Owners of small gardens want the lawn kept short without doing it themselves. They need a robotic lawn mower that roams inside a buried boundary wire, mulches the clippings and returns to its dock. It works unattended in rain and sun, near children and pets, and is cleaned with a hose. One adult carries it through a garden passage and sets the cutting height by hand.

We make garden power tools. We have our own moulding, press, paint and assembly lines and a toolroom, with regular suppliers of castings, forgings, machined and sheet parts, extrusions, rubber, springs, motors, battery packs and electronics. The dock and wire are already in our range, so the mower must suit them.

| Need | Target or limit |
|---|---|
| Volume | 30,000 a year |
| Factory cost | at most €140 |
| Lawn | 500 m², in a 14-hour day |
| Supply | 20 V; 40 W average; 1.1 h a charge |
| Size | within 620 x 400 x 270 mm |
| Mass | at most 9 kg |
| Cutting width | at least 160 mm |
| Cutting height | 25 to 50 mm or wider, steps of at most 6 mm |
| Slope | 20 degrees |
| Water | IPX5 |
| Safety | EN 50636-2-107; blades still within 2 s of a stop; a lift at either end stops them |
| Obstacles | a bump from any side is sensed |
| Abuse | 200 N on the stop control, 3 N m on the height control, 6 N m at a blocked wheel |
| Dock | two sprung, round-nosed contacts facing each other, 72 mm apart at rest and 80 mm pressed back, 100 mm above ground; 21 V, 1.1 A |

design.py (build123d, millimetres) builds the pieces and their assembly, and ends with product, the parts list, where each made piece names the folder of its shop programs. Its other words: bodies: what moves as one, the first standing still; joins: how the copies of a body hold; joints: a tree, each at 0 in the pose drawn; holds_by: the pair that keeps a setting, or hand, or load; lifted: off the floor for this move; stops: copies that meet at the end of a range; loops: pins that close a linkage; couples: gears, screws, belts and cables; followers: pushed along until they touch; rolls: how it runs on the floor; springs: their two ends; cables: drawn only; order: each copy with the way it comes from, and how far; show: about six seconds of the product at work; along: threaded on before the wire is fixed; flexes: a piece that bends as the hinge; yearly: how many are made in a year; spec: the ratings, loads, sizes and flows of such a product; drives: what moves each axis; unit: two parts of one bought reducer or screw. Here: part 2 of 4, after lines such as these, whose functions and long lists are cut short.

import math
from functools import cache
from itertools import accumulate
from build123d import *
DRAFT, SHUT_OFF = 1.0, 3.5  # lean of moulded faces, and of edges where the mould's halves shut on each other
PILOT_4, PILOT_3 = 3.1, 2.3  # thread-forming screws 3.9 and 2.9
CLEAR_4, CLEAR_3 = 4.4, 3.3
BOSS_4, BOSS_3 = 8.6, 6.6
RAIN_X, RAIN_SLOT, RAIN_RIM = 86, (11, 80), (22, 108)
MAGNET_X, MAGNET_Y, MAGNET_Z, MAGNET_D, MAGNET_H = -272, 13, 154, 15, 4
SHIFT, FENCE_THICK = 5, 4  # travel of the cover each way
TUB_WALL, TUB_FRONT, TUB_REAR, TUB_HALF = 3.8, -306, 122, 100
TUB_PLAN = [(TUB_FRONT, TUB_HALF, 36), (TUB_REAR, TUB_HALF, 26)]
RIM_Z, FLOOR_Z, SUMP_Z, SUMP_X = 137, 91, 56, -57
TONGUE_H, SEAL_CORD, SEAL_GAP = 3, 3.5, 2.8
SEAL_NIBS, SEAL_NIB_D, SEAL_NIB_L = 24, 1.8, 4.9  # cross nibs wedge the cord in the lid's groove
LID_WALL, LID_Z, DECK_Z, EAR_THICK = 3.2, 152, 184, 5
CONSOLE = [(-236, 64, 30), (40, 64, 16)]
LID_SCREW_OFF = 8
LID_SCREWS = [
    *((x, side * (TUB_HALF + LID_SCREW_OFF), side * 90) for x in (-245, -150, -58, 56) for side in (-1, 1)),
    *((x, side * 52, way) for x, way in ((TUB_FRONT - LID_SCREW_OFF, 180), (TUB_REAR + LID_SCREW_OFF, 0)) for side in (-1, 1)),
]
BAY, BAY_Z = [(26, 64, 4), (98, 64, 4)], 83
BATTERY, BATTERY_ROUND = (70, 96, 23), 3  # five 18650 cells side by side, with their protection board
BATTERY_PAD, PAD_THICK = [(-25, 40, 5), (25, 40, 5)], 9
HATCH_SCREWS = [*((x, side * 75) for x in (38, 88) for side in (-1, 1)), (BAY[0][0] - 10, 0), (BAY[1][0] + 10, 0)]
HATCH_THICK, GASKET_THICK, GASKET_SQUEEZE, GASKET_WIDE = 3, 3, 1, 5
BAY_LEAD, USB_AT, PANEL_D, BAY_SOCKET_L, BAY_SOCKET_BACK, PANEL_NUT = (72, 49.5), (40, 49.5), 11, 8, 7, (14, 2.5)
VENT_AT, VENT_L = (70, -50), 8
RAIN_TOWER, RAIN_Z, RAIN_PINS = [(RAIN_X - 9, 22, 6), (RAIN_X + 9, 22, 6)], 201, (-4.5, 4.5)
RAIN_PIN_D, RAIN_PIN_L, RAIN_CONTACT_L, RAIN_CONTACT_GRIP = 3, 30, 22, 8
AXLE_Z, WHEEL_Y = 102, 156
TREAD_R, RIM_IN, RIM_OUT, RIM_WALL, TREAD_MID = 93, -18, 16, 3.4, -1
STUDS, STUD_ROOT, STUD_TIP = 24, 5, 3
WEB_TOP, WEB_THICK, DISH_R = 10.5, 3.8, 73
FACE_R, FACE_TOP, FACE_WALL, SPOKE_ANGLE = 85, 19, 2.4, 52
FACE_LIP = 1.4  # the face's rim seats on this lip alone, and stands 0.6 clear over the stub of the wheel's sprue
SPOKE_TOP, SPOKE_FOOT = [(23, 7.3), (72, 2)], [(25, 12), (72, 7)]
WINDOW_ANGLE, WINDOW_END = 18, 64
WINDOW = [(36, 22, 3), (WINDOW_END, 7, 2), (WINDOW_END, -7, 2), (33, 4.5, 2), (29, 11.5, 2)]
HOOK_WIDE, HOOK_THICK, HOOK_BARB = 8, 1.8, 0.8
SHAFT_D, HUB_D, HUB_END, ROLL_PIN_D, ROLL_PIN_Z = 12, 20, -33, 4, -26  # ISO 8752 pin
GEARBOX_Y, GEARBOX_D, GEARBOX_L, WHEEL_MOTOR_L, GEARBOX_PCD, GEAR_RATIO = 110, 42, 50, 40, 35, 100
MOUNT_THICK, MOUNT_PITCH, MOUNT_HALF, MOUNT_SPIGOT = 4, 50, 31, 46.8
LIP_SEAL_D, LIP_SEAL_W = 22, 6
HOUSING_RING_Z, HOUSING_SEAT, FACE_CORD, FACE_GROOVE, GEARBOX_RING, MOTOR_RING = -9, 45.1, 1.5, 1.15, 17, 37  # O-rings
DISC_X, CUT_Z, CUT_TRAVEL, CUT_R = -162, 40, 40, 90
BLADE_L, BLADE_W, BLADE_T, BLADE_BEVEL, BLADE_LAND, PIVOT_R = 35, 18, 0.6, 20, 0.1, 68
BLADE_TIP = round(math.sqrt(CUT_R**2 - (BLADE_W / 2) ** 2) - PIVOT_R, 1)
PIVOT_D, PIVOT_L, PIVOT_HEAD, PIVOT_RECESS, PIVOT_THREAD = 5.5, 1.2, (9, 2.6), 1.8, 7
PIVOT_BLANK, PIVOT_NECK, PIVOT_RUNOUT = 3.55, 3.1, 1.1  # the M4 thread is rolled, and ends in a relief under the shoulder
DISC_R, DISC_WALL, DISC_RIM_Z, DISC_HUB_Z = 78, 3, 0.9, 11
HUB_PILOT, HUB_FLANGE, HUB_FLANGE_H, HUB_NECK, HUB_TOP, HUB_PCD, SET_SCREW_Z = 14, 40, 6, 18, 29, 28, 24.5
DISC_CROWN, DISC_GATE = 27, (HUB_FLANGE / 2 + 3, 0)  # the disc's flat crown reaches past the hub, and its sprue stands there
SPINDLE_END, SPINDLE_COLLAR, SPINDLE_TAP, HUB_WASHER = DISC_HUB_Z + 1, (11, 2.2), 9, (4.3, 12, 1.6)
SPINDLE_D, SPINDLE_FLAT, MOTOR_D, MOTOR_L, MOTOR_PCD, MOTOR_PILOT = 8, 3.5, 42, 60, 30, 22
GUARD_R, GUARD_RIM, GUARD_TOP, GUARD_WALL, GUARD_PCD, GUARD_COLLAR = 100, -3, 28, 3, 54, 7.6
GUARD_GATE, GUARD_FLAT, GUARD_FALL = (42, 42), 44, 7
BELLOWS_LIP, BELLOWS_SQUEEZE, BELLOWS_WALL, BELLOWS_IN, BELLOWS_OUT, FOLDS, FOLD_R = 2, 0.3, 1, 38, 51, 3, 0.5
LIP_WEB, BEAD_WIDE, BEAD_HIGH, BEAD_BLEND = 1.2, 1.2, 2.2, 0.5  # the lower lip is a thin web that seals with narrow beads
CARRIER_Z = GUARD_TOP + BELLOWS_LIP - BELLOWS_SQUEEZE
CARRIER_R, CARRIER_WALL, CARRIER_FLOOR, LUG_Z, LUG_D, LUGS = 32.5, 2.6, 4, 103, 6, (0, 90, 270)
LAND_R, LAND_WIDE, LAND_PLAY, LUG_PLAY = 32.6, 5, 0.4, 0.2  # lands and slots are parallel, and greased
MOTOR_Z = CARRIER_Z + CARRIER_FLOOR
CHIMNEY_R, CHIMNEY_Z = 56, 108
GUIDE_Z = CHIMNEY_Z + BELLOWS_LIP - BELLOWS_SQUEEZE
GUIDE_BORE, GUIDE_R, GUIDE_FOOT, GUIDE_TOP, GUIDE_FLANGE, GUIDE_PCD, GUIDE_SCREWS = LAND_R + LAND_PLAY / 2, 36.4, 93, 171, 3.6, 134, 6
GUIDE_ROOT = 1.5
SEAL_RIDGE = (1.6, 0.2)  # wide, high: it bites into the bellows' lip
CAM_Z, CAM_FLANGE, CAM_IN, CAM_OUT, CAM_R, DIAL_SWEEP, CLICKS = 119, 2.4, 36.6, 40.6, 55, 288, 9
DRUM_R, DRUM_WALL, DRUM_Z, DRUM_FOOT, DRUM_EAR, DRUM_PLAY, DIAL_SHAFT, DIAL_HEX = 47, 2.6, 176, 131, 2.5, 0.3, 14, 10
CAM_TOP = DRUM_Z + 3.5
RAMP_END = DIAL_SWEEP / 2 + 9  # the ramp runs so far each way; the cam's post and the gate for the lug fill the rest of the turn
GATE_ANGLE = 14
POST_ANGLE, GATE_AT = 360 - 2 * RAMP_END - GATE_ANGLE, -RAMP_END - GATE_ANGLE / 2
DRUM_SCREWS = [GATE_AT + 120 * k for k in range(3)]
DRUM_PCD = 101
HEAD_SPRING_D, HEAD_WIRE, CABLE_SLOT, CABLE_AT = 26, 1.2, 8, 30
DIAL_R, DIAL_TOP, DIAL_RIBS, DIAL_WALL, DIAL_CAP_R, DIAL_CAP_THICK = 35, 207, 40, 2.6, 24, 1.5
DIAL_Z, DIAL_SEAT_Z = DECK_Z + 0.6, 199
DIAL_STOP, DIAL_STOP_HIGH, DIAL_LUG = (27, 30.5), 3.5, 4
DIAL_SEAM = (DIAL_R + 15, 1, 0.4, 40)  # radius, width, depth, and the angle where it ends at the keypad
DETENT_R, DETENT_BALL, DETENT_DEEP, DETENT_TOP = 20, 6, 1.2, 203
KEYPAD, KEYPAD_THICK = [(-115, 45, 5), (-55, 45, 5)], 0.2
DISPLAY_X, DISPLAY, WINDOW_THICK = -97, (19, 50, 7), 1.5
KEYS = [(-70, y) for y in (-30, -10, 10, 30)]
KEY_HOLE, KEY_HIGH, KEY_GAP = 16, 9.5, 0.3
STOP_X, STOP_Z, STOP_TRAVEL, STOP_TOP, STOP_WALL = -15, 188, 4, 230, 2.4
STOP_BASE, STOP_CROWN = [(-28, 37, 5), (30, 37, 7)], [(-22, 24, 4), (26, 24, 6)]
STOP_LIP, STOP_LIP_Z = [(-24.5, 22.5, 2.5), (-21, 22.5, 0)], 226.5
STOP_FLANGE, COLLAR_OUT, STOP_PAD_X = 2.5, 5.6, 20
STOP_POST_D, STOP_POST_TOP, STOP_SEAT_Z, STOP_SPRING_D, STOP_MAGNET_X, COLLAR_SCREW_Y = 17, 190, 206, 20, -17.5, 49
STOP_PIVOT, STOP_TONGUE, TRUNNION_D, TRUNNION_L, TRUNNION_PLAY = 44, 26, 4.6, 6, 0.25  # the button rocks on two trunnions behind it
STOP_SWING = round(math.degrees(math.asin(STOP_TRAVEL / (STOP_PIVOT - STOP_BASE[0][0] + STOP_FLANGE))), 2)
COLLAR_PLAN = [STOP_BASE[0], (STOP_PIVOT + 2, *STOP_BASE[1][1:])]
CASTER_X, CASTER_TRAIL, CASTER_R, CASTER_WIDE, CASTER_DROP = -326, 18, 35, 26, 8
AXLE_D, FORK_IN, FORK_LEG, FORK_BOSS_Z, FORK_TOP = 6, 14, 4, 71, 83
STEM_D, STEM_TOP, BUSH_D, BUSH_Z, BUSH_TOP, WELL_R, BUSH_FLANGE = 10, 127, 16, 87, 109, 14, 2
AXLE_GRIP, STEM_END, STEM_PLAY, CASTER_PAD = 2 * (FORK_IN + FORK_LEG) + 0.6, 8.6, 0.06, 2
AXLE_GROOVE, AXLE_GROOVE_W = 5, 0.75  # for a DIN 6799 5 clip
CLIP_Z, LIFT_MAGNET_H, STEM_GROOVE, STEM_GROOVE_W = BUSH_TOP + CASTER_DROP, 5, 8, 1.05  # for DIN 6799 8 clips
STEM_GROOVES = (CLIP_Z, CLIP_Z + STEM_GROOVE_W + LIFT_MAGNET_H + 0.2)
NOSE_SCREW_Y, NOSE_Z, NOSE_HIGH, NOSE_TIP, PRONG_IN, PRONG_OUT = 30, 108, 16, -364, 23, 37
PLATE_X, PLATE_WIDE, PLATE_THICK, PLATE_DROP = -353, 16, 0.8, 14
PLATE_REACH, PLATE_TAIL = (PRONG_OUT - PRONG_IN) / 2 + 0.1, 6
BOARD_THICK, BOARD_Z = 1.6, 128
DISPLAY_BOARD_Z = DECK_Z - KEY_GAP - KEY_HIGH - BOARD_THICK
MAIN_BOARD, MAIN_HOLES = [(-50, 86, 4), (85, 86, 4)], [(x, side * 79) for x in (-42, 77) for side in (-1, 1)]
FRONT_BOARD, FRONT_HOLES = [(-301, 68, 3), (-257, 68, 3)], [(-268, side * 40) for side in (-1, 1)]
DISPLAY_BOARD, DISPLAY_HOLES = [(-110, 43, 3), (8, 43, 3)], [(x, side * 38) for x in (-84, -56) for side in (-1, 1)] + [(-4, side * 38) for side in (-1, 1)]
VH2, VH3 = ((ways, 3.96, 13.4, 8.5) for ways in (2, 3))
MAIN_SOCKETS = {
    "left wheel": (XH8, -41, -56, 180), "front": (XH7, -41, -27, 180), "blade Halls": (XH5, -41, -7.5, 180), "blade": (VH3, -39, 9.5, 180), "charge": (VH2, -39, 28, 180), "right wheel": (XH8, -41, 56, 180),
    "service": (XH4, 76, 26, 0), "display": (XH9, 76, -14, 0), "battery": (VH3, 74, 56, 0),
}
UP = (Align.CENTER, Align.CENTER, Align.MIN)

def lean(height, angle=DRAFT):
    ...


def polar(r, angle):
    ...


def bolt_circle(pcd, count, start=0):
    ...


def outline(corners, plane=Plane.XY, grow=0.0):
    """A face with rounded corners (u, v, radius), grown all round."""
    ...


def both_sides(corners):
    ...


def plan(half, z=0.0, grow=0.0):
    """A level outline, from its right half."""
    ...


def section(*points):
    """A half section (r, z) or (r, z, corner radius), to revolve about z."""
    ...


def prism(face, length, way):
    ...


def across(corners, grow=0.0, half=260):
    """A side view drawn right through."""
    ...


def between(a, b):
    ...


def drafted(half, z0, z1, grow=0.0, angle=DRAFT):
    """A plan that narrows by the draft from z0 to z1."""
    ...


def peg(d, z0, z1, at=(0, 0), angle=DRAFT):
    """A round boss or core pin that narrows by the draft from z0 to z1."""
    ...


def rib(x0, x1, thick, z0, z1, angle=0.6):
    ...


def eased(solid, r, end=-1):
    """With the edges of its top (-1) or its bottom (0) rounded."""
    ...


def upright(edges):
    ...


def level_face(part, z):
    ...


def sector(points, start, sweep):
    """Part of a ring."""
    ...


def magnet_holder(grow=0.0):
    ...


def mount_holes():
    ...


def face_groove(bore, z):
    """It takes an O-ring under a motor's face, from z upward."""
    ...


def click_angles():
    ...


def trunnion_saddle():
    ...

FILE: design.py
def make_lid():
    groove_z, under = RIM_Z + TONGUE_H + SEAL_GAP, DECK_Z - LID_WALL
    lug = math.degrees(math.asin((DIAL_LUG / 2 - 0.13) / DIAL_STOP[0]))
    with BuildPart() as lid:
        add(drafted(TUB_PLAN, RIM_Z, LID_Z, -2.6, 2))
        add(drafted(CONSOLE, LID_Z - 1, DECK_Z, lean(DECK_Z - LID_Z, 4), 4))
        add(drafted(RAIN_TOWER, LID_Z - 1, RAIN_Z, lean(RAIN_Z - LID_Z, 2), 2))
        fillet([face.outer_wire().edges()[0] for face in lid.faces().filter_by(Plane.XY).sort_by(Axis.Z)[1:]], 3)
        fillet([edge for wire in level_face(lid, LID_Z).inner_wires() for edge in wire.edges()], LID_WALL / 2)
        add(drafted(TUB_PLAN, RIM_Z, groove_z + LID_WALL, 3))
        fillet(level_face(lid, groove_z + LID_WALL).inner_wires()[0].edges(), LID_WALL / 2)
        with Locations([Location((x, y, 0), way) for x, y, way in LID_SCREWS]):
            add(drafted([(-LID_SCREW_OFF, 6, 0), (6, 6, 5.5)], RIM_Z, RIM_Z + EAR_THICK))
            add(peg(CLEAR_4, RIM_Z, RIM_Z + EAR_THICK, angle=-DRAFT), mode=Mode.SUBTRACT)
        add(eased(drafted(TUB_PLAN, RIM_Z, LID_Z - LID_WALL, -2.6 - LID_WALL, 2), LID_WALL / 2), mode=Mode.SUBTRACT)
        add(eased(drafted(CONSOLE, LID_Z - LID_WALL - 1, under, lean(DECK_Z - LID_Z + LID_WALL, 4) - LID_WALL, 4), LID_WALL / 2), mode=Mode.SUBTRACT)
        add(eased(drafted(RAIN_TOWER, LID_Z - LID_WALL - 1, RAIN_Z - 4, lean(RAIN_Z - LID_Z, 2) - LID_WALL, 2), LID_WALL / 2), mode=Mode.SUBTRACT)
        fillet([edge for wire in level_face(lid, LID_Z - LID_WALL).inner_wires() for edge in wire.edges()], 1.5 * LID_WALL)
        add(eased(drafted(TUB_PLAN, RIM_Z, groove_z, 0.35) - drafted(TUB_PLAN, groove_z, RIM_Z, -TUB_WALL - 0.2), LID_WALL / 4), mode=Mode.SUBTRACT)
        # dial: bearing collar with its O-ring seat, nine dimples, end stop, the scale, and the seam round it
        with Locations((DISC_X, 0)):
            add([peg(22.6, DECK_Z - 1, DECK_Z + 3), peg(20, under + 1, DRUM_Z + DRUM_PLAY)])
            add([peg(DIAL_SHAFT + 0.7, DRUM_Z, DECK_Z + 1), peg(DIAL_SHAFT + 3.3, DECK_Z + 3, DECK_Z + 0.3, angle=0)], mode=Mode.SUBTRACT)
            add(sector([*((r, DECK_Z - 0.5) for r in DIAL_STOP), (DIAL_STOP[1] - 0.1, DECK_Z + DIAL_STOP_HIGH), (DIAL_STOP[0] + 0.1, DECK_Z + DIAL_STOP_HIGH)], DIAL_SWEEP / 2 + lug, 360 - DIAL_SWEEP - 2 * lug))
            add(sector([(DIAL_R + 1, DECK_Z - 1), (DIAL_R + 9, DECK_Z - 1), (DIAL_R + 9, DECK_Z), (DIAL_R + 7, DECK_Z + 1.2), (DIAL_R + 1, DECK_Z + 1.2)], 0, 360))
            r, wide, deep, end = DIAL_SEAM
            add(sector([(r, DECK_Z), (r + 0.1, DECK_Z - deep), (r + wide - 0.1, DECK_Z - deep), (r + wide, DECK_Z)], end, 360 - 2 * end), mode=Mode.SUBTRACT)
            with Locations([Rot(Z=180 + angle) for angle in click_angles()]):
                with Locations((DETENT_R, 0, DECK_Z - DETENT_DEEP + DETENT_BALL / 2)):
                    Sphere(DETENT_BALL / 2, mode=Mode.SUBTRACT)
                with Locations((DIAL_R + 4, 0, DECK_Z + 0.7)):
                    Box(4, 1.2, 1, align=UP, mode=Mode.SUBTRACT)
        # keypad rim with a drain gap on each side, ledge of the display window, and key holes
        add(drafted(KEYPAD, DECK_Z - 1, DECK_Z + 1.2, 2, 10) - drafted(KEYPAD, DECK_Z + 2, DECK_Z - 1, 0.4) - rib(DISPLAY_X + 10, DISPLAY_X + 16, 2 * CONSOLE[0][1], DECK_Z + 2, DECK_Z - 1))
        add([drafted(window_plan(), DECK_Z, DECK_Z - WINDOW_THICK, 0.2), drafted(window_plan(), DECK_Z, under, -1.5), *(peg(KEY_HOLE, DECK_Z, under, at) for at in KEYS)], mode=Mode.SUBTRACT)
        for at in DISPLAY_HOLES:
            add(peg(BOSS_3, under + 1, DISPLAY_BOARD_Z + BOARD_THICK, at))
            add(peg(PILOT_3, DISPLAY_BOARD_Z + BOARD_THICK, DECK_Z - 1, at, 0.5), mode=Mode.SUBTRACT)
        # stop button: spigot for its spring with the sprue's stalk, saddles for its trunnions, pads that take a heavy blow, blind bosses for its collar, and drains under that
        for d, foot, top in ((STOP_POST_D, DECK_Z - 1, STOP_POST_TOP), (STOP_POST_D - 6, STOP_POST_TOP - 1, RAIN_Z)):
            add(peg(d, foot, top, (STOP_X, 0), 2))
            add(peg(d - 6, under, top - 3, (STOP_X, 0), 2), mode=Mode.SUBTRACT)
        for side in (-1, 1):
            with Locations((STOP_X + STOP_PIVOT, side * (STOP_TONGUE + TRUNNION_PLAY + TRUNNION_L / 2))):
                add(trunnion_saddle())
            add(peg(5, DECK_Z - 1, STOP_Z - lean(STOP_PIVOT - STOP_PAD_X + 3, STOP_SWING), (STOP_X + STOP_PAD_X, side * STOP_BASE[1][1])))
            add(peg(BOSS_3, under + 1, DECK_Z - 10.5, (STOP_X, side * COLLAR_SCREW_Y)))
            add(peg(PILOT_3, DECK_Z, DECK_Z - 8, (STOP_X, side * COLLAR_SCREW_Y), 0.5), mode=Mode.SUBTRACT)
            add(Pos(STOP_X, side * 20) * rib(STOP_PIVOT - 2, STOP_PIVOT + 14, 5, DECK_Z, DECK_Z - 0.8), mode=Mode.SUBTRACT)
        # fence that ends the cover's travel, with a drain gap at each corner
        with Locations((MAGNET_X, 0)):
            with Locations([Rot(Z=way) for way in (0, 180)]):
                reach = magnet_holder(SHIFT)[1]
                add(drafted([(reach[0] - MAGNET_X, 15, 0), (reach[0] - MAGNET_X + FENCE_THICK, 15, 0)], LID_Z - 1.5, MAGNET_Z + 4, lean(5), DRAFT))
                add(Rot(Z=90) * drafted([(reach[1], 10, 0), (reach[1] + FENCE_THICK, 10, 0)], LID_Z - 1.5, MAGNET_Z + 4, lean(5), DRAFT))
        add([peg(RAIN_PIN_D + 0.15, RAIN_Z, RAIN_Z - 4, (RAIN_X, y), 0) for y in RAIN_PINS] + [peg(PANEL_D + 0.3, LID_Z, LID_Z - LID_WALL, VENT_AT, 0)], mode=Mode.SUBTRACT)
    return lid.part


def make_lid_seal():
    path = plan(TUB_PLAN, grow=-TUB_WALL / 2).outer_wire()
    with BuildPart() as seal:
        with BuildSketch(Plane(origin=path @ 0, z_dir=path % 0)):
            Circle(SEAL_CORD / 2)
        sweep(path=path)
        with Locations([Plane(origin=path @ t, z_dir=(path % t).cross(Vector(0, 0, 1))) for t in ((k + 0.5) / SEAL_NIBS for k in range(SEAL_NIBS))]):
            Cylinder(SEAL_NIB_D / 2, SEAL_NIB_L)
    return seal.part


def hatch_plan():
    return [(BAY[0][0] - 17, 82, 12), (BAY[1][0] + 17, 82, 12)]


def make_hatch():  # z = 0 is the tub's underside
    top = GASKET_SQUEEZE - GASKET_THICK
    with BuildPart() as hatch:
        add(drafted(hatch_plan(), top, top - HATCH_THICK))
        add([peg(BOSS_4, top - 1, 0, at) for at in HATCH_SCREWS])
        add(drafted(BAY, top - 1, 2.5, -0.5, 5) - drafted(BAY, 2.5, top - 1, -2.8, 5))
        add([peg(CLEAR_4, top - HATCH_THICK, 0, at) for at in HATCH_SCREWS], mode=Mode.SUBTRACT)
    return hatch.part


def make_hatch_gasket():
    with BuildPart() as gasket:
        extrude(plan(BAY, grow=GASKET_WIDE) - plan(BAY), GASKET_THICK)
    return gasket.part


def make_battery_pad():
    with BuildPart() as pad:
        extrude(plan(BATTERY_PAD), PAD_THICK)
    return pad.part


# ---------------------------------------------------------------- wheel drives


def make_motor_mount():  # z = 0 is the gearbox's face
    half, nose = MOUNT_HALF, MOUNT_THICK + LIP_SEAL_W + 0.5
    with BuildPart() as mount:
        add(drafted([(-half, half, 6), (half, half, 6)], 0, MOUNT_THICK))
        revolve(section((GEARBOX_D / 2 + 0.08, 0), (MOUNT_SPIGOT / 2, 0), (MOUNT_SPIGOT / 2, -3), (MOUNT_SPIGOT / 2 - 0.1, -6), (MOUNT_SPIGOT / 2 - 0.6, -7), (GEARBOX_D / 2 + 0.6, -7), (GEARBOX_D / 2 + 0.2, -6)))
        add(peg(LIP_SEAL_D + 5.4, MOUNT_THICK, nose))
        revolve(section((0, 0), (SHAFT_D / 2 + 0.9, 0), (SHAFT_D / 2 + 1, MOUNT_THICK), (LIP_SEAL_D / 2, MOUNT_THICK), (LIP_SEAL_D / 2, nose - 0.5), (LIP_SEAL_D / 2 + 0.4, nose), (0, nose)), mode=Mode.SUBTRACT)
        add([face_groove(GEARBOX_RING, 0), *(peg(CLEAR_4 + 0.1, MOUNT_THICK, 0, at) for at in mount_holes() + bolt_circle(GEARBOX_PCD, 4))], mode=Mode.SUBTRACT)
    return mount.part


def stud(z0, z1):
    """A paddle on the tread from the mould's parting z0 out to z1."""
    ends = []
    for r, wide, reach in ((TREAD_R - 1.5, STUD_ROOT + 0.5, 1), (AXLE_Z, STUD_TIP, 0.86)):
        z, slim = z0 + (z1 - z0) * reach, wide / 2 - lean(z1 - z0)
        ends.append(Wire.make_polygon([(r, -wide / 2, z0), (r, wide / 2, z0), (r - 0.3, slim, z), (r - 0.3, -slim, z)]))
    return Solid.make_loft(ends, ruled=True)


def make_drive_wheel():  # z points outward along the axle
    web, inner, r = WEB_TOP - WEB_THICK, TREAD_R - RIM_WALL, WEB_THICK / 2
    with BuildPart() as wheel:
        revolve(section(
            (SHAFT_D / 2 + 0.6, HUB_END), (HUB_D / 2 - 0.3, HUB_END), (HUB_D / 2 + 0.1, web, r), (DISH_R + 2.5, web, r + WEB_THICK), (DISH_R + 5.2, RIM_OUT - WEB_THICK, r), (inner - 0.5, RIM_OUT - WEB_THICK, r), (inner, RIM_IN),
            (TREAD_R - 0.5, RIM_IN, 1), (TREAD_R, TREAD_MID - 1.5), (TREAD_R + 1.5, TREAD_MID), (TREAD_R, TREAD_MID + 1.5), (TREAD_R - 0.5, RIM_OUT, 1), (DISH_R + 2.8, RIM_OUT, 3), (DISH_R + 0.1, WEB_TOP, r),
            (SHAFT_D / 2 + 0.5, WEB_TOP), (SHAFT_D / 2 + 0.05, HUB_END + 15), (SHAFT_D / 2 + 0.05, HUB_END + 0.6)))
        for row, (z, shift) in enumerate(((RIM_OUT - 0.3, 0), (RIM_IN + 0.3, 0.5))):
            with PolarLocations(0, STUDS, 1 - SPOKE_ANGLE + shift * 360 / STUDS):
                add(stud(TREAD_MID, z))
        # ribs, and the ring that the face's hooks catch on
        with PolarLocations(0, 10):
            add(rib(HUB_D / 2 - 1.5, inner + 1, 2.9, RIM_OUT - 2, RIM_IN + 3) - peg(2 * DISH_R + 8, RIM_OUT, web + 1, angle=20))
        revolve(section((WINDOW_END - 2.8, 0), (WINDOW_END - 0.4, 0), (WINDOW_END - 0.3, web + 1), (WINDOW_END - 2.9, web + 1)))
        with PolarLocations(0, 5, WINDOW_ANGLE):
            add(drafted([(WINDOW_END - 0.3, HOOK_WIDE / 2 + 0.3, 0), (WINDOW_END + HOOK_THICK + 1.4, HOOK_WIDE / 2 + 0.3, 0)], WEB_TOP, web), mode=Mode.SUBTRACT)
        with Locations((0, 0, ROLL_PIN_Z)):
            Cylinder(ROLL_PIN_D / 2, HUB_D + 4, rotation=(0, 90, 0), mode=Mode.SUBTRACT)
    return wheel.part


def star(spoke, z, grow=0.0):
    """Five tapered spokes, from the half widths at their root and tip."""
    corners = [(u, -v) for u, v in spoke] + spoke[::-1]
    return outline([(*tuple(Vector(p).rotate(Axis.Z, 72 * k))[:2], 0) for k in range(5) for p in corners], Plane.XY.offset(z), grow)


def hook_taper():
    """A hook narrows to its tip, as does the steel that forms its barb."""
    return rib(WINDOW_END - 4, WINDOW_END + 5, HOOK_WIDE, WEB_TOP + 0.5, -3.5, SHUT_OFF)


def face_hook():
    """It hangs at the end of a window, through which its barb is moulded."""
    r, back = WINDOW_END, WINDOW_END + HOOK_THICK
    side_view = [(back + 0.2, WEB_TOP + 0.5, 0), (r + 0.1, WEB_TOP + 0.5, 0), (r + 0.1 - lean(WEB_TOP + 0.6), -0.1, 0), (r - 0.4 - HOOK_BARB, -0.1, 0), (r + 0.5, -3.5, 0), (back - 0.2, -3.5, 0)]
    return across(side_view) & hook_taper()


def make_wheel_face():
    dish, eaves, r = WEB_TOP + FACE_WALL, FACE_TOP - FACE_WALL, FACE_WALL / 2
    with BuildPart() as face:
        # the star is blended into the floor of the dish before the rim goes round both
        add(peg(2 * DISH_R + 6, WEB_TOP + 1, dish, angle=0))
        add(between(star(SPOKE_FOOT, dish - 0.5), star(SPOKE_TOP, FACE_TOP - 0.3)))
        fillet(face.edges(Select.NEW), r)
        add(peg(2 * DISH_R - 1.6, WEB_TOP, FACE_TOP, angle=0), mode=Mode.INTERSECT)
        revolve(section((0, WEB_TOP), (DISH_R - 0.3, WEB_TOP, r + FACE_WALL), (DISH_R + 2.7, eaves, r), (FACE_R - FACE_LIP - 0.3, eaves), (FACE_R - FACE_LIP, RIM_OUT), (FACE_R, RIM_OUT),
                        (FACE_R - 0.05, FACE_TOP, 1.8), (DISH_R, FACE_TOP, 1), (DISH_R - 2.5, dish, r), (0, dish)))
        core_foot, core_top = [(23, 9.6), (70.5, 4.6)], [(21, 6.2), (70, 0.9)]
        add(eased(between(star(core_foot, WEB_TOP), star(core_top, FACE_TOP - 0.3 - FACE_WALL)), r), mode=Mode.SUBTRACT)
        with PolarLocations(0, 5, WINDOW_ANGLE):
            add(between(outline(WINDOW, Plane.XY.offset(WEB_TOP + 0.7)), outline(WINDOW, Plane.XY.offset(dish + 0.1), 2.4)), mode=Mode.SUBTRACT)
            add(prism(outline(WINDOW, Plane.XY.offset(WEB_TOP)), 0.7, (0, 0, 1)), mode=Mode.SUBTRACT)
            add(face_hook())
    return face.part


# The gearmotor is bought whole; z = 0 is its face: 42 across, four M4 on a 35 circle, a 12 shaft in two 6001 bearings.
def make_gearbox_housing():
    with BuildPart() as housing:
        revolve(section((7, 0), (GEARBOX_D / 2, 0), (GEARBOX_D / 2, -GEARBOX_L), (18, -GEARBOX_L), (18, -19), (14, -19), (14, -1), (7, -1)))
        add([peg(4, 0, -8, at, 0) for at in bolt_circle(GEARBOX_PCD, 4)], mode=Mode.SUBTRACT)
    return housing.part


def make_gearbox_output():
    end = WHEEL_Y - GEARBOX_Y - 6
    with BuildPart() as output:
        revolve(section((0, end), (SHAFT_D / 2 - 0.8, end), (SHAFT_D / 2 - 0.02, end - 0.8), (SHAFT_D / 2 - 0.02, -18), (8, -18), (8, -20), (17, -20), (17, 2 - GEARBOX_L), (4.5, 2 - GEARBOX_L), (4.5, -38), (0, -38)))
        with Locations((0, 0, WHEEL_Y + ROLL_PIN_Z - GEARBOX_Y)):
            Cylinder(ROLL_PIN_D / 2, SHAFT_D + 2, rotation=(0, 90, 0), mode=Mode.SUBTRACT)
    return output.part


def make_wheel_stator():
    front, back = -GEARBOX_L, -GEARBOX_L - WHEEL_MOTOR_L
    with BuildPart() as stator:
        revolve(section((2.55, front), (GEARBOX_D / 2, front), (GEARBOX_D / 2, back, 2), (0, back), (0, back + 2), (2.55, back + 2), (2.55, back + 7), (11, back + 7), (11, front - 5), (2.55, front - 5)))
    return stator.part


def make_wheel_rotor():
    front, back = -GEARBOX_L, -GEARBOX_L - WHEEL_MOTOR_L
    with BuildPart() as rotor:
        revolve(section((0, front + 11), (4, front + 11), (4, front + 0.2), (2.5, front + 0.2), (2.5, front - 6), (10.5, front - 6), (10.5, back + 8), (2.5, back + 8), (2.5, back + 2.2), (0, back + 2.2)))
    return rotor.part


# ---------------------------------------------------------------- cutting head


def make_blade():  # about its pivot
    tail = BLADE_TIP - BLADE_L
    run = (BLADE_T - BLADE_LAND) / math.tan(math.radians(BLADE_BEVEL))
    edges = both_sides([(0, BLADE_W / 2, 0), (BLADE_LAND, BLADE_W / 2, 0), (BLADE_T, BLADE_W / 2 - run, 0)])
    with BuildPart() as blade:
        extrude(outline(edges, Plane(origin=(tail, 0, 0), x_dir=(0, 0, 1), z_dir=(1, 0, 0))), BLADE_L)
        Cylinder(PIVOT_D / 2 + 0.1, 2 * BLADE_T + 1, mode=Mode.SUBTRACT)
    return blade.part


def cross_recess(size=4.2, wide=1.1):
    a, b = size / 2, wide / 2
    return [tuple(Vector(p).rotate(Axis.Z, 90 * k))[:2] for k in range(4) for p in ((a, -b), (a, b), (b, b))]


def blade_screw_profile(shank=4.0):
    r, high = PIVOT_HEAD[0] / 2, PIVOT_HEAD[1]
    return [(0, -high), (r - 1.2, -high), (r, 1.1 - high), (r, 0), (PIVOT_D / 2, 0), (PIVOT_D / 2, PIVOT_L), (shank / 2, PIVOT_L), (shank / 2, PIVOT_L + PIVOT_THREAD - 0.5), (1.5, PIVOT_L + PIVOT_THREAD), (0, PIVOT_L + PIVOT_THREAD)]


def make_blade_screw():  # M4 shoulder screw, head down
    with BuildPart() as screw:
        revolve(section(*blade_screw_profile()))
        add(Pos(0, 0, PIVOT_L) * make_ring(PIVOT_NECK, PIVOT_D, PIVOT_RUNOUT), mode=Mode.SUBTRACT)
        with BuildSketch(Plane.XY.offset(-PIVOT_HEAD[1])):
            Polygon(*cross_recess(), align=None)
        extrude(amount=PIVOT_RECESS, mode=Mode.SUBTRACT)
    return screw.part


def make_blade_disc():
    rim, hub = DISC_RIM_Z + DISC_WALL, DISC_HUB_Z + DISC_WALL
    with BuildPart() as disc:
        revolve(section((HUB_PILOT / 2 + 0.1, DISC_HUB_Z), (DISC_CROWN, DISC_HUB_Z, 6), (44, DISC_RIM_Z, 12), (DISC_R, DISC_RIM_Z), (DISC_R - 0.2, rim + 2), (DISC_R - 2.6, rim + 2), (DISC_R - 3, rim), (44.7, rim, 9), (DISC_CROWN + 0.7, hub, 9), (HUB_PILOT / 2 + 0.1, hub)))
        with PolarLocations(PIVOT_R, 3):
            add([peg(11, rim - 1, DISC_RIM_Z + 10.5), rib(-18, 0, 2, rim - 1, rim + 4)])
            add([peg(5, DISC_RIM_Z, DISC_RIM_Z + 6, angle=0), peg(4.4, DISC_RIM_Z, DISC_RIM_Z + 8.5)], mode=Mode.SUBTRACT)
        add([peg(CLEAR_4, hub, DISC_HUB_Z, at) for at in bolt_circle(HUB_PCD, 3, 60)], mode=Mode.SUBTRACT)
    return disc.part


def hub_profile():
    face, edge = DISC_HUB_Z + DISC_WALL, 0.5
    return [(HUB_PILOT / 2 - edge, DISC_HUB_Z), (HUB_PILOT / 2, DISC_HUB_Z + edge), (HUB_PILOT / 2, face), (HUB_FLANGE / 2 - edge, face), (HUB_FLANGE / 2, face + edge), (HUB_FLANGE / 2, face + HUB_FLANGE_H - edge),
            (HUB_FLANGE / 2 - edge, face + HUB_FLANGE_H), (HUB_NECK / 2, face + HUB_FLANGE_H), (HUB_NECK / 2, HUB_TOP - edge), (HUB_NECK / 2 - edge, HUB_TOP)]


def make_blade_hub():
    bore = SPINDLE_D / 2
    with BuildPart() as hub:
        revolve(section((bore, DISC_HUB_Z), *hub_profile(), (bore + 0.4, HUB_TOP), (bore, HUB_TOP - 0.4)))
        add([peg(4, DISC_HUB_Z, SET_SCREW_Z - 4, at, 0) for at in bolt_circle(HUB_PCD, 3, 60)], mode=Mode.SUBTRACT)
        with Locations((0, 0, SET_SCREW_Z)):
            Cylinder(2, HUB_NECK, rotation=(0, 90, 0), align=UP, mode=Mode.SUBTRACT)
    return hub.part


# The blade motor is bought whole; z = 0 is its face: a 22 pilot, four M4 on a 30 circle, an 8 shaft in two 608 bearings, with a collar, a flat and M4 in its end.
def make_blade_stator():
    with BuildPart() as stator:
        revolve(section((4.5, -2), (MOTOR_PILOT / 2, -2), (MOTOR_PILOT / 2, 0), (MOTOR_D / 2, 0), (MOTOR_D / 2, MOTOR_L, 2), (11.5, MOTOR_L), (11.3, MOTOR_L + 4), (0, MOTOR_L + 4),
                        (0, MOTOR_L - 1), (9, MOTOR_L - 1), (9, MOTOR_L - 2), (11, MOTOR_L - 2), (11, 1), (4.5, 1)))
        add([peg(4, 0, 6, at, 0) for at in bolt_circle(MOTOR_PCD, 4, 45)], mode=Mode.SUBTRACT)
    return stator.part


def make_blade_rotor():
    r, end = SPINDLE_D / 2 - 0.01, SPINDLE_END - MOTOR_Z
    with BuildPart() as rotor:
        revolve(section((0, end), (r - 0.5, end), (r, end + 0.5), (r, 8), (6, 8), (6, 11), (10.5, 11), (10.5, MOTOR_L - 12), (6, MOTOR_L - 12), (6, MOTOR_L - 9), (r, MOTOR_L - 9), (r, MOTOR_L - 2), (0, MOTOR_L - 2)))
        add(peg(SPINDLE_COLLAR[0], HUB_TOP - MOTOR_Z, HUB_TOP - MOTOR_Z + SPINDLE_COLLAR[1], angle=0))
        add(peg(4, end, end + SPINDLE_TAP, angle=0), mode=Mode.SUBTRACT)
        with Locations((SPINDLE_FLAT + 1, 0, SET_SCREW_Z - MOTOR_Z)):
            Box(2, SPINDLE_D, 6, mode=Mode.SUBTRACT)
    return rotor.part


def make_guard():  # smooth inside, ribbed on top
    under, hole, rim, eaves = GUARD_TOP - GUARD_WALL, HUB_FLANGE / 2 + 1, GUARD_RIM, GUARD_TOP - GUARD_FALL
    with BuildPart() as guard:
        revolve(section((hole, GUARD_TOP), (GUARD_FLAT, GUARD_TOP), (GUARD_R - 4, eaves, 12), (GUARD_R, rim), (GUARD_R - GUARD_WALL, rim), (GUARD_R - GUARD_WALL - 3.6, eaves - GUARD_WALL + 0.3, 9), (GUARD_FLAT - 0.2, under),
                        (hole + 2, under), (hole + 1.9, 17), (hole + 0.2, 17)))
        with PolarLocations(0, 12):
            add(rib(GUARD_FLAT + 6, GUARD_R - 14, 2.1, eaves - 1, GUARD_TOP - 1.5) & across([(GUARD_FLAT, GUARD_TOP - 1, 0), (GUARD_R - 4, eaves - 1, 0), (GUARD_R - 4, GUARD_TOP, 0), (GUARD_FLAT, GUARD_TOP, 0)]))
        add([peg(GUARD_COLLAR, GUARD_TOP, CARRIER_Z, at) for at in bolt_circle(GUARD_PCD, 4, 45)])  # they pass the bellows' lip and set its squeeze
        add(peg(10, under - 1, CARRIER_Z, GUARD_GATE))  # pad for the sprue
        add([peg(5, eaves - 2, CARRIER_Z - GUARD_WALL, GUARD_GATE), *(peg(CLEAR_4, under, CARRIER_Z, at) for at in bolt_circle(GUARD_PCD, 4, 45))], mode=Mode.SUBTRACT)
    return guard.part


def bellows_folds(share):
    """The zigzag of the wall, a share of the way from its inside to its outside."""
    low, high = GUARD_TOP + BELLOWS_LIP + 2, CHIMNEY_Z - CUT_Z - 2
    rise = (high - low) / (2 * FOLDS)
    step = share * BELLOWS_WALL * math.hypot(BELLOWS_OUT - BELLOWS_IN, rise) / rise
    valley, crest = (BELLOWS_IN + step, FOLD_R + (1 - share) * BELLOWS_WALL), (BELLOWS_OUT + step, FOLD_R + share * BELLOWS_WALL)
    return [(r, low + k * rise, bend) for k, (r, bend) in enumerate([valley, crest] * FOLDS + [valley])]


def make_bellows():  # deep, thin folds: about 4 N stretch it by 20, and weight and spring give 14 N at the lowest cut
    top, low, inside, outside = CHIMNEY_Z - CUT_Z, GUARD_TOP + LIP_WEB, bellows_folds(0), bellows_folds(1)
    neck, hole, rim, collars = outside[0][0], HUB_FLANGE / 2 + 1, CHIMNEY_R + TUB_WALL, bolt_circle(GUARD_PCD, 4, 45)
    with BuildPart() as bellows:
        revolve(section((hole, GUARD_TOP), (neck, GUARD_TOP), *outside, (neck, top), (rim, top), (rim, top + BELLOWS_LIP), (BELLOWS_IN, top + BELLOWS_LIP), *inside[::-1], (BELLOWS_IN, low), (hole, low)))
        with BuildSketch(Plane.XY.offset(GUARD_TOP)) as beads:  # round the hub's hole and the guard's four collars
            Circle(hole + BEAD_WIDE)
            with Locations(collars):
                Circle(GUARD_COLLAR / 2 + BEAD_WIDE)
            fillet(beads.vertices(), BEAD_BLEND)
            Circle(hole, mode=Mode.SUBTRACT)
        extrude(amount=BEAD_HIGH)
        add([peg(GUARD_COLLAR, GUARD_TOP, GUARD_TOP + BEAD_HIGH, at, 0) for at in collars], mode=Mode.SUBTRACT)
    return bellows.part


def carrier_slot():
    top, foot = LUG_Z + LUG_D, CARRIER_Z + 22
    flare = lean(top - foot, SHUT_OFF)
    return Rot(Z=CABLE_AT) * rib(CARRIER_R - 5 - flare, CARRIER_R + 2 + flare, CABLE_SLOT + 2 * flare, top, foot, SHUT_OFF)


def carrier_land():
    root, foot, top = CARRIER_R - 2, CARRIER_Z + 1, LUG_Z + LUG_D
    band = sector([(root, foot), (LAND_R - 1, foot), (LAND_R, foot + 2), (LAND_R, top), (root, top)], -15, 30)
    return band & prism(plan([(root - 1, LAND_WIDE / 2 + 1.5, 0), (LAND_R + 0.5, LAND_WIDE / 2, 0)], CARRIER_Z), top, (0, 0, 1))


def make_carrier():
    top, r = LUG_Z + LUG_D, LUG_D / 2
    with BuildPart() as carrier:
        add(peg(2 * CARRIER_R, top, CARRIER_Z, angle=0.5))
        # four lands run in the guide's foot and, 33 to 73 above it, three lugs in its slots; the long rear lug rests on the cam, so the head leans nose down, by a third of a degree
        with PolarLocations(0, 4):
            add(carrier_land())
        for angle in LUGS:
            with Locations(Rot(Z=angle) * Pos(CARRIER_R - 2, 0, LUG_Z + r) * Rot(Y=90)):
                reach = (CAM_OUT + 1 if angle == 0 else GUIDE_R - 0.4) - CARRIER_R + 2
                Cylinder(r, reach, align=UP)
                with Locations((-r / 2, 0, 0)):
                    Box(r, LUG_D, reach, align=UP)
        add(eased(peg(2 * (CARRIER_R - CARRIER_WALL), top, MOTOR_Z, angle=0.5), CARRIER_WALL / 2, 0), mode=Mode.SUBTRACT)
        add([peg(BOSS_4, MOTOR_Z - 1, CARRIER_Z + 15, at) for at in bolt_circle(GUARD_PCD, 4, 45)])
        add([peg(PILOT_4, CARRIER_Z, CARRIER_Z + 12.5, at, 0.5) for at in bolt_circle(GUARD_PCD, 4, 45)], mode=Mode.SUBTRACT)
        add([peg(MOTOR_PILOT + 0.3, MOTOR_Z, CARRIER_Z), *(peg(CLEAR_4, MOTOR_Z, CARRIER_Z, at) for at in bolt_circle(MOTOR_PCD, 4, 45))], mode=Mode.SUBTRACT)
        add([carrier_slot(), face_groove(MOTOR_RING, MOTOR_Z - FACE_GROOVE)], mode=Mode.SUBTRACT)
    return carrier.part


def guide_slot(out=GUIDE_R + 2):
    wide = LUG_D + LUG_PLAY
    return prism(plan([(GUIDE_BORE - 2, wide / 2, 0), (out, wide / 2, 0)], CAM_Z + 2), GUIDE_TOP - CAM_Z - 2, (0, 0, 1))

def make_guide():
    seat, rim, ridge = GUIDE_Z + GUIDE_FLANGE, CHIMNEY_R + TUB_WALL + 1, CHIMNEY_R + TUB_WALL / 2
    with BuildPart() as guide_tube:
        revolve(section((GUIDE_BORE, GUIDE_FOOT), (GUIDE_R - 0.3, GUIDE_FOOT), (GUIDE_R, GUIDE_Z, GUIDE_ROOT), (ridge - SEAL_RIDGE[0] / 2, GUIDE_Z), (ridge, GUIDE_Z - SEAL_RIDGE[1]), (ridge + SEAL_RIDGE[0] / 2, GUIDE_Z),
                        (rim, GUIDE_Z), (rim - lean(GUIDE_FLANGE), seat), (GUIDE_R, seat, GUIDE_ROOT), (GUIDE_R - lean(GUIDE_TOP - seat, 0.5), GUIDE_TOP), (GUIDE_BORE + lean(GUIDE_TOP - GUIDE_FOOT, 0.6), GUIDE_TOP)))
        # each screw has an ear, and a rib that carries the cam
        with PolarLocations(0, GUIDE_SCREWS):
            add([drafted([(GUIDE_PCD / 2 - 10, 6, 0), (GUIDE_PCD / 2 + 6, 6, 5.5)], GUIDE_Z, seat), rib(GUIDE_R - 1, GUIDE_PCD / 2 - 4.5, 2.6, seat - 1, CAM_Z)])
            add(peg(CLEAR_4, seat, GUIDE_Z, (GUIDE_PCD / 2, 0)), mode=Mode.SUBTRACT)
        with Locations([Rot(Z=angle) for angle in LUGS]):
            add(guide_slot(), mode=Mode.SUBTRACT)
            add(Rot(Z=90) * across([(-LUG_D / 2, GUIDE_TOP - 1.5, 0), (LUG_D / 2, GUIDE_TOP - 1.5, 0), (LUG_D / 2 + 1, GUIDE_TOP, 0), (-LUG_D / 2 - 1, GUIDE_TOP, 0)], half=5).translate((0, -GUIDE_R)), mode=Mode.SUBTRACT)
        add(Rot(Z=CABLE_AT) * rib(GUIDE_BORE - 2, GUIDE_R + GUIDE_ROOT + 2, CABLE_SLOT + 1, GUIDE_TOP, seat), mode=Mode.SUBTRACT)
    return guide_tube.part


def make_cam():
    pitch = CUT_TRAVEL * 360 / DIAL_SWEEP
    start, rise = CUT_Z + LUG_Z - RAMP_END * pitch / 360, 2 * RAMP_END * pitch / 360
    rails = [Edge.make_helix(pitch, rise, r, (0, 0, start)).rotate(Axis.Z, -RAMP_END) for r in (CAM_IN - 2, CAM_OUT + 2)]
    wall = [(CAM_IN, CAM_Z), (CAM_OUT + 0.5, CAM_Z), (CAM_OUT + 0.5 - lean(CAM_TOP - CAM_Z, 0.6), CAM_TOP), (CAM_IN + lean(CAM_TOP - CAM_Z, 0.6), CAM_TOP)]
    with BuildPart() as cam:
        add(sector(wall, RAMP_END + POST_ANGLE + GATE_ANGLE, 360 - GATE_ANGLE))
        add(prism(Face.make_surface_from_curves(*rails), CAM_TOP - start + 1, (0, 0, 1)), mode=Mode.SUBTRACT)
        for angle, foot in ((RAMP_END + POST_ANGLE, CAM_Z + 1), (RAMP_END, start + rise - 0.3)):
            add(Rot(Z=angle) * rib(CAM_IN - 2, CAM_OUT + 2, 2.2, CAM_TOP, foot), mode=Mode.SUBTRACT)  # draft on the post
        add(peg(2 * CAM_R, CAM_Z, CAM_Z + CAM_FLANGE) - peg(2 * CAM_OUT, CAM_Z, CAM_Z + CAM_FLANGE, angle=0))
        # The cam goes on last, over the laid motor leads: the long lug passes this gate, which the dial's end stop keeps it from in use
        add(Rot(Z=GATE_AT) * rib(CAM_IN - 2, CAM_OUT + 1.8, LUG_D + 2, CAM_Z + CAM_FLANGE, CAM_Z), mode=Mode.SUBTRACT)
        for at in drum_screws():
            add(peg(BOSS_3, CAM_Z + 1, DRUM_FOOT, at))
            add(peg(PILOT_3, DRUM_FOOT, CAM_Z + CAM_FLANGE, at, 0.5), mode=Mode.SUBTRACT)
    return cam.part


def drum_screws():
    return [polar(DRUM_PCD / 2, angle) for angle in DRUM_SCREWS]


def dial_key(z, play=0.0):
    """A hexagon with one corner cut off, so that the dial goes on one way only."""
    corners = bolt_circle(DIAL_HEX / math.cos(math.radians(30)), 6)
    cut = [tuple((Vector(corners[0]) + Vector(corners[k])) / 2)[:2] for k in (-1, 1)]
    return outline([(*p, 0) for p in cut + corners[1:]], Plane.XY.offset(z), play)


def make_drum():  # screwed to the cam, so that the head's spring is shut in before the lid goes on
    roof, foot, neck = DRUM_Z - DRUM_WALL, DRUM_FOOT, DECK_Z + 4.5
    with BuildPart() as drum:
        add(eased(peg(2 * DRUM_R, foot, DRUM_Z), 1.5 * DRUM_WALL))
        with Locations([Rot(Z=angle) for angle in DRUM_SCREWS]):
            add(drafted([(DRUM_R - 2, 4.5, 0), (DRUM_PCD / 2 + 4.5, 4.5, 4)], foot, foot + DRUM_EAR))
        add([peg(CLEAR_3, foot + DRUM_EAR, foot, at) for at in drum_screws()], mode=Mode.SUBTRACT)
        add(eased(peg(2 * (DRUM_R - DRUM_WALL), foot, roof), DRUM_WALL / 2), mode=Mode.SUBTRACT)
        add([peg(DIAL_SHAFT + 2 * lean(DECK_Z - DRUM_Z), DRUM_Z, DECK_Z), peg(DIAL_SHAFT, DECK_Z, neck - 1.4, angle=0), peg(DIAL_SHAFT, neck - 1.4, neck, angle=30)])
        add(peg(HEAD_SPRING_D - 2.8, roof + 1, roof - 4) - peg(HEAD_SPRING_D - 7, roof - 4, roof + 1))
        extrude(dial_key(neck), DIAL_SEAT_Z - neck, taper=0.5)
        add([peg(DIAL_SHAFT - 5.6, roof, neck - 3.5), peg(PILOT_4, DIAL_SEAT_Z, DIAL_SEAT_Z - 11.5, angle=0.5)], mode=Mode.SUBTRACT)
        # the cam's post stands in this slot
        inner, outer = CAM_IN + lean(DRUM_Z - CAM_Z, 0.6) - 0.3, CAM_OUT + 0.8 - lean(DRUM_Z - CAM_Z, 0.6)
        add(sector([(inner, roof - 1), (outer, roof - 1), (outer, DRUM_Z + 1), (inner, DRUM_Z + 1)], RAMP_END + 1.3, POST_ANGLE - 2.6), mode=Mode.SUBTRACT)
    return drum.part


# ---------------------------------------------------------------- controls


def make_dial():
    under, cap_z = DIAL_TOP - DIAL_WALL, DIAL_TOP - DIAL_CAP_THICK
    with BuildPart() as dial:
        revolve(section((0, DIAL_Z), (DIAL_R, DIAL_Z), (DIAL_R - 0.6, DIAL_TOP, 2.5), (0, DIAL_TOP)))
        with PolarLocations(DIAL_R + 0.2, DIAL_RIBS, 180 / DIAL_RIBS):
            add(Solid.make_cone(1.2, 2.2, DIAL_TOP - DIAL_Z, Plane.XY.offset(DIAL_Z)), mode=Mode.SUBTRACT)
        revolve(section((0, DIAL_Z), (DIAL_R - 3.4, DIAL_Z), (DIAL_R - 4.4, under, DIAL_WALL / 2), (DIAL_CAP_R + 2, under, DIAL_WALL / 2), (DIAL_CAP_R + 1, DETENT_TOP), (0, DETENT_TOP)), mode=Mode.SUBTRACT)
        # hub with its hexagon, tube for the detent, lug for the end stops
        add([peg(18, DETENT_TOP + 1, DECK_Z + 3.3), peg(DETENT_BALL + 5.2, DETENT_TOP + 1, DIAL_Z, (-DETENT_R, 0)), rib(DIAL_STOP[0] - 0.5, DIAL_R - 3, DIAL_LUG, under + 1, DIAL_Z, 0.5)])
        add([peg(DIAL_SHAFT + 0.3, DECK_Z + 3.3, DECK_Z + 4.7), peg(DETENT_BALL + 0.4, DIAL_Z, DETENT_TOP, (-DETENT_R, 0), 0.5)], mode=Mode.SUBTRACT)
        extrude(dial_key(DECK_Z + 4.5, 0.1), DIAL_SEAT_Z - DECK_Z - 4.5, taper=0.5, mode=Mode.SUBTRACT)
        add([peg(2 * DIAL_CAP_R + 0.2, DIAL_TOP, cap_z), peg(12, cap_z, DIAL_SEAT_Z + 2.5), peg(CLEAR_4, DIAL_SEAT_Z + 2.5, DIAL_SEAT_Z)], mode=Mode.SUBTRACT)
        with Locations((-DIAL_CAP_R - 4.5, 0, DIAL_TOP)):
            Box(5, 1.4, 1, mode=Mode.SUBTRACT)  # index mark
    return dial.part


def make_dial_cap():
    with BuildPart() as cap:
        Cylinder(DIAL_CAP_R, DIAL_CAP_THICK, align=UP)
    return cap.part


def stop_crown(inset=0.0):
    return across([(-40, STOP_Z - 9, 0), (40, STOP_Z - 9, 0), (40, STOP_TOP - 9, 0), (10, STOP_TOP, 45), (-40, STOP_TOP - 1, 0)], -inset)


def stop_body(inset=0.0):
    foot = STOP_Z + 8
    lower = drafted(STOP_BASE, STOP_Z, foot, -inset)
    upper = between(plan(STOP_BASE, foot, -inset - lean(8)), plan(STOP_CROWN, STOP_TOP + 1, -inset))
    return (lower + upper) & stop_crown(inset)


def cross_ribs(reach, thick, top, z):
    """Two crossed ribs that hang from a roof, rounded where they meet."""
    ribs = (Rot(Z=-45) * rib(-reach, reach, thick, top, z) + Rot(Z=45) * rib(-reach, reach, thick, top, z)).solid()
    return ribs.fillet(thick / 2, ribs.edges().filter_by(lambda edge: math.hypot(edge.center().X, edge.center().Y) < thick))


def make_stop_button():
    roof = STOP_TOP - STOP_WALL - 1.5
    with BuildPart() as button:
        add(stop_body())
        add(drafted(STOP_BASE, STOP_Z, STOP_Z + STOP_FLANGE, STOP_FLANGE))
        fillet(level_face(button, STOP_Z + STOP_FLANGE).inner_wires()[0].edges(), STOP_WALL / 4)
        room = stop_body(STOP_WALL)
        add(room.fillet(STOP_WALL / 2, room.edges().filter_by(lambda edge: edge.bounding_box().min.Z > STOP_SEAT_Z)), mode=Mode.SUBTRACT)
        # flutes up the front face, the lip over them, and flutes along the crown
        front = [(-50, STOP_Z + 10, 0), (STOP_BASE[0][0] + 1.1, STOP_Z + 10, 0), (STOP_CROWN[0][0] + 0.6, STOP_TOP + 1, 0), (-50, STOP_TOP + 1, 0)]
        flute = rib(-35, 35, 2.6, STOP_TOP + 1, STOP_Z + 11)
        with GridLocations(0, 4.8, 1, 9):
            add(flute & across(front), mode=Mode.SUBTRACT)
        add(drafted(STOP_LIP, STOP_LIP_Z, STOP_TOP + 1) & stop_crown())
        with GridLocations(0, 4.8, 1, 9):
            add(flute - stop_crown(0.5), mode=Mode.SUBTRACT)
        # tongue with its trunnions, spring seat and magnet tube
        add(drafted([(STOP_BASE[1][0], STOP_TONGUE, 0), (STOP_PIVOT, STOP_TONGUE, 0)], STOP_Z, STOP_Z + TRUNNION_D / 2 - 0.1))
        with Locations([(STOP_PIVOT, side * (STOP_TONGUE + TRUNNION_L / 2 - 1), STOP_Z) for side in (-1, 1)]):
            Cylinder(TRUNNION_D / 2, TRUNNION_L + 2, rotation=(90, 0, 0))
        add(cross_ribs(STOP_SPRING_D / 2 + 1, 2, roof + 1.8, STOP_SEAT_Z))
        fillet(button.edges(Select.NEW), STOP_WALL / 4)
        add(cross_ribs(STOP_POST_D / 2, 1.5, STOP_SEAT_Z + 1, STOP_SEAT_Z - 2))
        add(peg(12.8, roof + 3, STOP_Z + 1, (STOP_MAGNET_X, 0), 0.5) & stop_body(1.2))
        add([peg(8.1, STOP_Z + 1, STOP_Z + 4, (STOP_MAGNET_X, 0), 0), peg(7.2, STOP_Z + 1, roof, (STOP_MAGNET_X, 0))], mode=Mode.SUBTRACT)
    return button.part


def make_stop_collar():  # its lip stops the button's flange, and keeps the trunnions in their saddles
    lip = STOP_Z + STOP_FLANGE
    with BuildPart() as collar:
        add(drafted(COLLAR_PLAN, DECK_Z, lip + STOP_FLANGE, COLLAR_OUT, 3))
        with Locations([Pos(0, side * COLLAR_SCREW_Y) * Rot(Z=side * 90) for side in (-1, 1)]):
            add(drafted([(-8, 5, 0), (5, 5, 4.5)], DECK_Z, DECK_Z + 2.5))
            add(peg(CLEAR_3, DECK_Z + 2.5, DECK_Z), mode=Mode.SUBTRACT)
        add([eased(drafted(COLLAR_PLAN, DECK_Z, lip, 3.2), STOP_WALL / 4), drafted(STOP_BASE, lip, lip + STOP_FLANGE, 0.7)], mode=Mode.SUBTRACT)
    return collar.part


def window_plan():
    return [(DISPLAY_X + way * (DISPLAY[0] / 2 + 2), DISPLAY[1] / 2 + 2, 2) for way in (-1, 1)]


def make_keypad():
    with BuildPart() as keypad:
        extrude(plan(KEYPAD) - plan(window_plan(), grow=-2), KEYPAD_THICK)
    return keypad.part


def make_display_window():
    with BuildPart() as window:
        extrude(plan(window_plan()), WINDOW_THICK)
    return window.part


def rain_pin_profile():
    r = RAIN_PIN_D / 2
    return [(0, -RAIN_PIN_L), (r - 0.4, -RAIN_PIN_L), (r, 0.7 - RAIN_PIN_L), (r, 0), (2.7, 0), (2.7, 1.6), (2.2, 2.2), (0, 2.2)]


def make_rain_pin():
    with BuildPart() as pin:
        revolve(section(*rain_pin_profile()))
    return pin.part


# ---------------------------------------------------------------- caster and charging nose


def make_caster_fork():  # about the swivel axis
    wide, roof = FORK_IN + FORK_LEG, FORK_TOP - FORK_LEG
    side_view = [(-13, FORK_TOP, 3.9), (CASTER_TRAIL + 11, FORK_TOP, 3.9), (CASTER_TRAIL + 9, CASTER_R - 9, 8), (CASTER_TRAIL - 8, CASTER_R - 9, 8), (-12.5, 66, 10)]
    with BuildPart() as fork:
        add(across(side_view, half=wide + 1))
        add(drafted([(-40, wide + 0.5, 0), (60, wide + 0.5, 0)], FORK_TOP, CASTER_R - 9, angle=0.6), mode=Mode.INTERSECT)
        add(drafted([(-40, FORK_IN + 0.2, 0), (60, FORK_IN + 0.2, 0)], CASTER_R - 9, roof, angle=0.6), mode=Mode.SUBTRACT)
        add(peg(STEM_END + 7.6, roof + 1, FORK_BOSS_Z))
        add(peg(STEM_END - 0.08, FORK_TOP, FORK_BOSS_Z, angle=0), mode=Mode.SUBTRACT)
        with Locations((CASTER_TRAIL, 0, CASTER_R)):
            Cylinder(AXLE_D / 2 + 0.1, 3 * wide, rotation=(90, 0, 0), mode=Mode.SUBTRACT)
    return fork.part


def make_caster_wheel():
    half, bore, hub = CASTER_WIDE / 2, AXLE_D / 2 + 0.15, FORK_IN - 0.3
    side = [(bore + 0.4, hub), (6.6, hub), (7, 1.6, 1), (CASTER_R - 4.2, 1.6, 1), (CASTER_R - 5.4 + 1.6, half), (CASTER_R - 1, half, 1.2), (CASTER_R - 0.05, 3)]
    with BuildPart() as wheel:
        revolve(section((bore, 0), *side, (CASTER_R, 0), *((p[0], -p[1], *p[2:]) for p in side[::-1])))
        with PolarLocations(0, 6):
            add([rib(6, CASTER_R - 2.5, 2.2, 0, way * (half - 3)) for way in (-1, 1)])
    return wheel.part


def axle_profile():
    return [(0, -AXLE_GRIP - 3), (AXLE_D / 2 - 0.5, -AXLE_GRIP - 3), (AXLE_D / 2, -AXLE_GRIP - 2.5), (AXLE_D / 2, 0), (5, 0), (5, 1.5), (4.5, 2), (0, 2)]


def make_caster_axle():
    with BuildPart() as axle:
        revolve(section(*axle_profile()))
        add(Pos(0, 0, -AXLE_GRIP - AXLE_GROOVE_W) * make_ring(AXLE_GROOVE, 2 * AXLE_D, AXLE_GROOVE_W), mode=Mode.SUBTRACT)
    return axle.part


def stem_profile(stock=0.0):
    r, end, edge = (STEM_D - STEM_PLAY) / 2 + stock, STEM_END / 2, 0.6
    return [(0, FORK_BOSS_Z), (end - edge, FORK_BOSS_Z), (end, FORK_BOSS_Z + edge), (end, FORK_TOP), (r, FORK_TOP), (r, STEM_TOP - edge + stock), (r - edge - stock, STEM_TOP), (0, STEM_TOP)]


def make_caster_stem():
    with BuildPart() as stem:
        revolve(section(*stem_profile()))
        for z in STEM_GROOVES:
            add(peg(STEM_D + 2, z, z + STEM_GROOVE_W, angle=0) - peg(STEM_GROOVE, z, z + STEM_GROOVE_W, angle=0), mode=Mode.SUBTRACT)
    return stem.part


def bush_profile():
    r, flange, seat, end = BUSH_D / 2, WELL_R - 0.8, BUSH_TOP - BUSH_FLANGE, BUSH_Z + 0.4
    return [(STEM_D / 2, BUSH_TOP), (flange, BUSH_TOP), (flange, seat), (r, seat), (r, end + 0.4), (r - 0.2, end + 0.4), (r - 0.6, end), (STEM_D / 2, end)]


def make_caster_bush():
    with BuildPart() as bush:
        revolve(section(*bush_profile()))
    return bush.part


def make_caster_pad():
    with BuildPart() as pad:
        add(make_ring(STEM_D, 2 * STEM_D, CASTER_PAD))
    return pad.part


def make_caster_cap():  # its sleeve holds the bush down, and its ring centres the spring
    foot = BUSH_TOP + 0.2 - RIM_Z
    with BuildPart() as cap:
        add([peg(2 * WELL_R + 4, 0, 3), drafted([(-6, NOSE_SCREW_Y + 6, 5.5), (6, NOSE_SCREW_Y + 6, 5.5)], 0, 3)])
        add([peg(2 * WELL_R - 0.3, 0, foot) - peg(2 * WELL_R - 5.4, foot, 0, angle=0.6), peg(19, 0, -2.5) - peg(15.8, -2.5, 0)])
        add([peg(CLEAR_4, 3, 0, (0, side * NOSE_SCREW_Y)) for side in (-1, 1)], mode=Mode.SUBTRACT)
    return cap.part


def make_charging_nose():
    bottom, wall, mid, half = NOSE_Z - NOSE_HIGH, 2.4, (PRONG_IN + PRONG_OUT) / 2, (PRONG_OUT - PRONG_IN) / 2
    prong = [(NOSE_TIP, 2.5, 2), (NOSE_TIP + 4, half, 4), (CASTER_X + 8, half, 3)]
    with BuildPart() as nose:
        with Locations([(0, side * mid) for side in (-1, 1)]):
            add(drafted(prong, bottom, NOSE_Z))
        add(Pos(CASTER_X - 20, 0) * Rot(Z=90) * rib(-mid, mid, 3.2, bottom, NOSE_Z))
        fillet(upright(nose.edges(Select.NEW)), wall / 2)
        with Locations([(0, side * mid) for side in (-1, 1)]):
            add(eased(drafted([(NOSE_TIP + 4, half - wall, 2), (CASTER_X + 8 - wall, half - wall, 2)], bottom, NOSE_Z - 3), wall / 2), mode=Mode.SUBTRACT)
            add(peg(7.2, NOSE_Z - 2, NOSE_Z - 9.5, (PLATE_X, 0)))
            add([peg(4, NOSE_Z, NOSE_Z - 6, (PLATE_X, 0), 0.6), peg(CLEAR_3, NOSE_Z, NOSE_Z - 7.5, (PLATE_X, 0)), peg(CLEAR_4, NOSE_Z, NOSE_Z - 3, (CASTER_X, 0))], mode=Mode.SUBTRACT)
    return nose.part


def make_charging_plate():  # about its screw; the contact face hangs at -y
    t, y = PLATE_THICK, -PLATE_REACH
    bent = [(PLATE_TAIL, 0, 0), (PLATE_TAIL, t, 0), (y - t, t, 2 * t), (y - t, -PLATE_DROP, 0), (y, -PLATE_DROP, 0), (y, 0, t)]
    with BuildPart() as plate:
        extrude(outline(bent, Plane.YZ.offset(-PLATE_WIDE / 2)), PLATE_WIDE)
        Cylinder(CLEAR_3 / 2, 4 * t, mode=Mode.SUBTRACT)
    return plate.part


# ---------------------------------------------------------------- boards


def bare_board(half, holes, power_pins=()):
    with BuildPart() as board:
        extrude(plan(half), BOARD_THICK)
        add([peg(d, 0, BOARD_THICK, at, 0) for d, places in ((3.2, holes), (1.7, power_pins)) for at in places], mode=Mode.SUBTRACT)
    return board.part


def make_main_board():
    return bare_board(MAIN_BOARD, MAIN_HOLES, [(x, y + (k - (kind[0] - 1) / 2) * kind[1]) for kind, x, y, _ in MAIN_SOCKETS.values() if kind in (VH2, VH3) for k in range(kind[0])])


def make_front_board():
    return bare_board(FRONT_BOARD, FRONT_HOLES)


def make_display_board():
    return bare_board(DISPLAY_BOARD, DISPLAY_HOLES)


# ---------------------------------------------------------------- bought parts


def make_ring(bore, outside, high):
    with BuildPart() as part:
        revolve(section((bore / 2, 0), (outside / 2, 0), (outside / 2, high), (bore / 2, high)))
    return part.part


def make_block(x, y, z, r=0.5):
    with BuildPart() as part:
        extrude(plan([(-x / 2, y / 2, r), (x / 2, y / 2, r)]), z)
    return part.part


def make_battery():
    with BuildPart() as battery:
        add(make_block(*BATTERY, BATTERY_ROUND + 1))
        fillet(battery.faces().filter_by(Plane.XY).edges(), BATTERY_ROUND)
    return battery.part
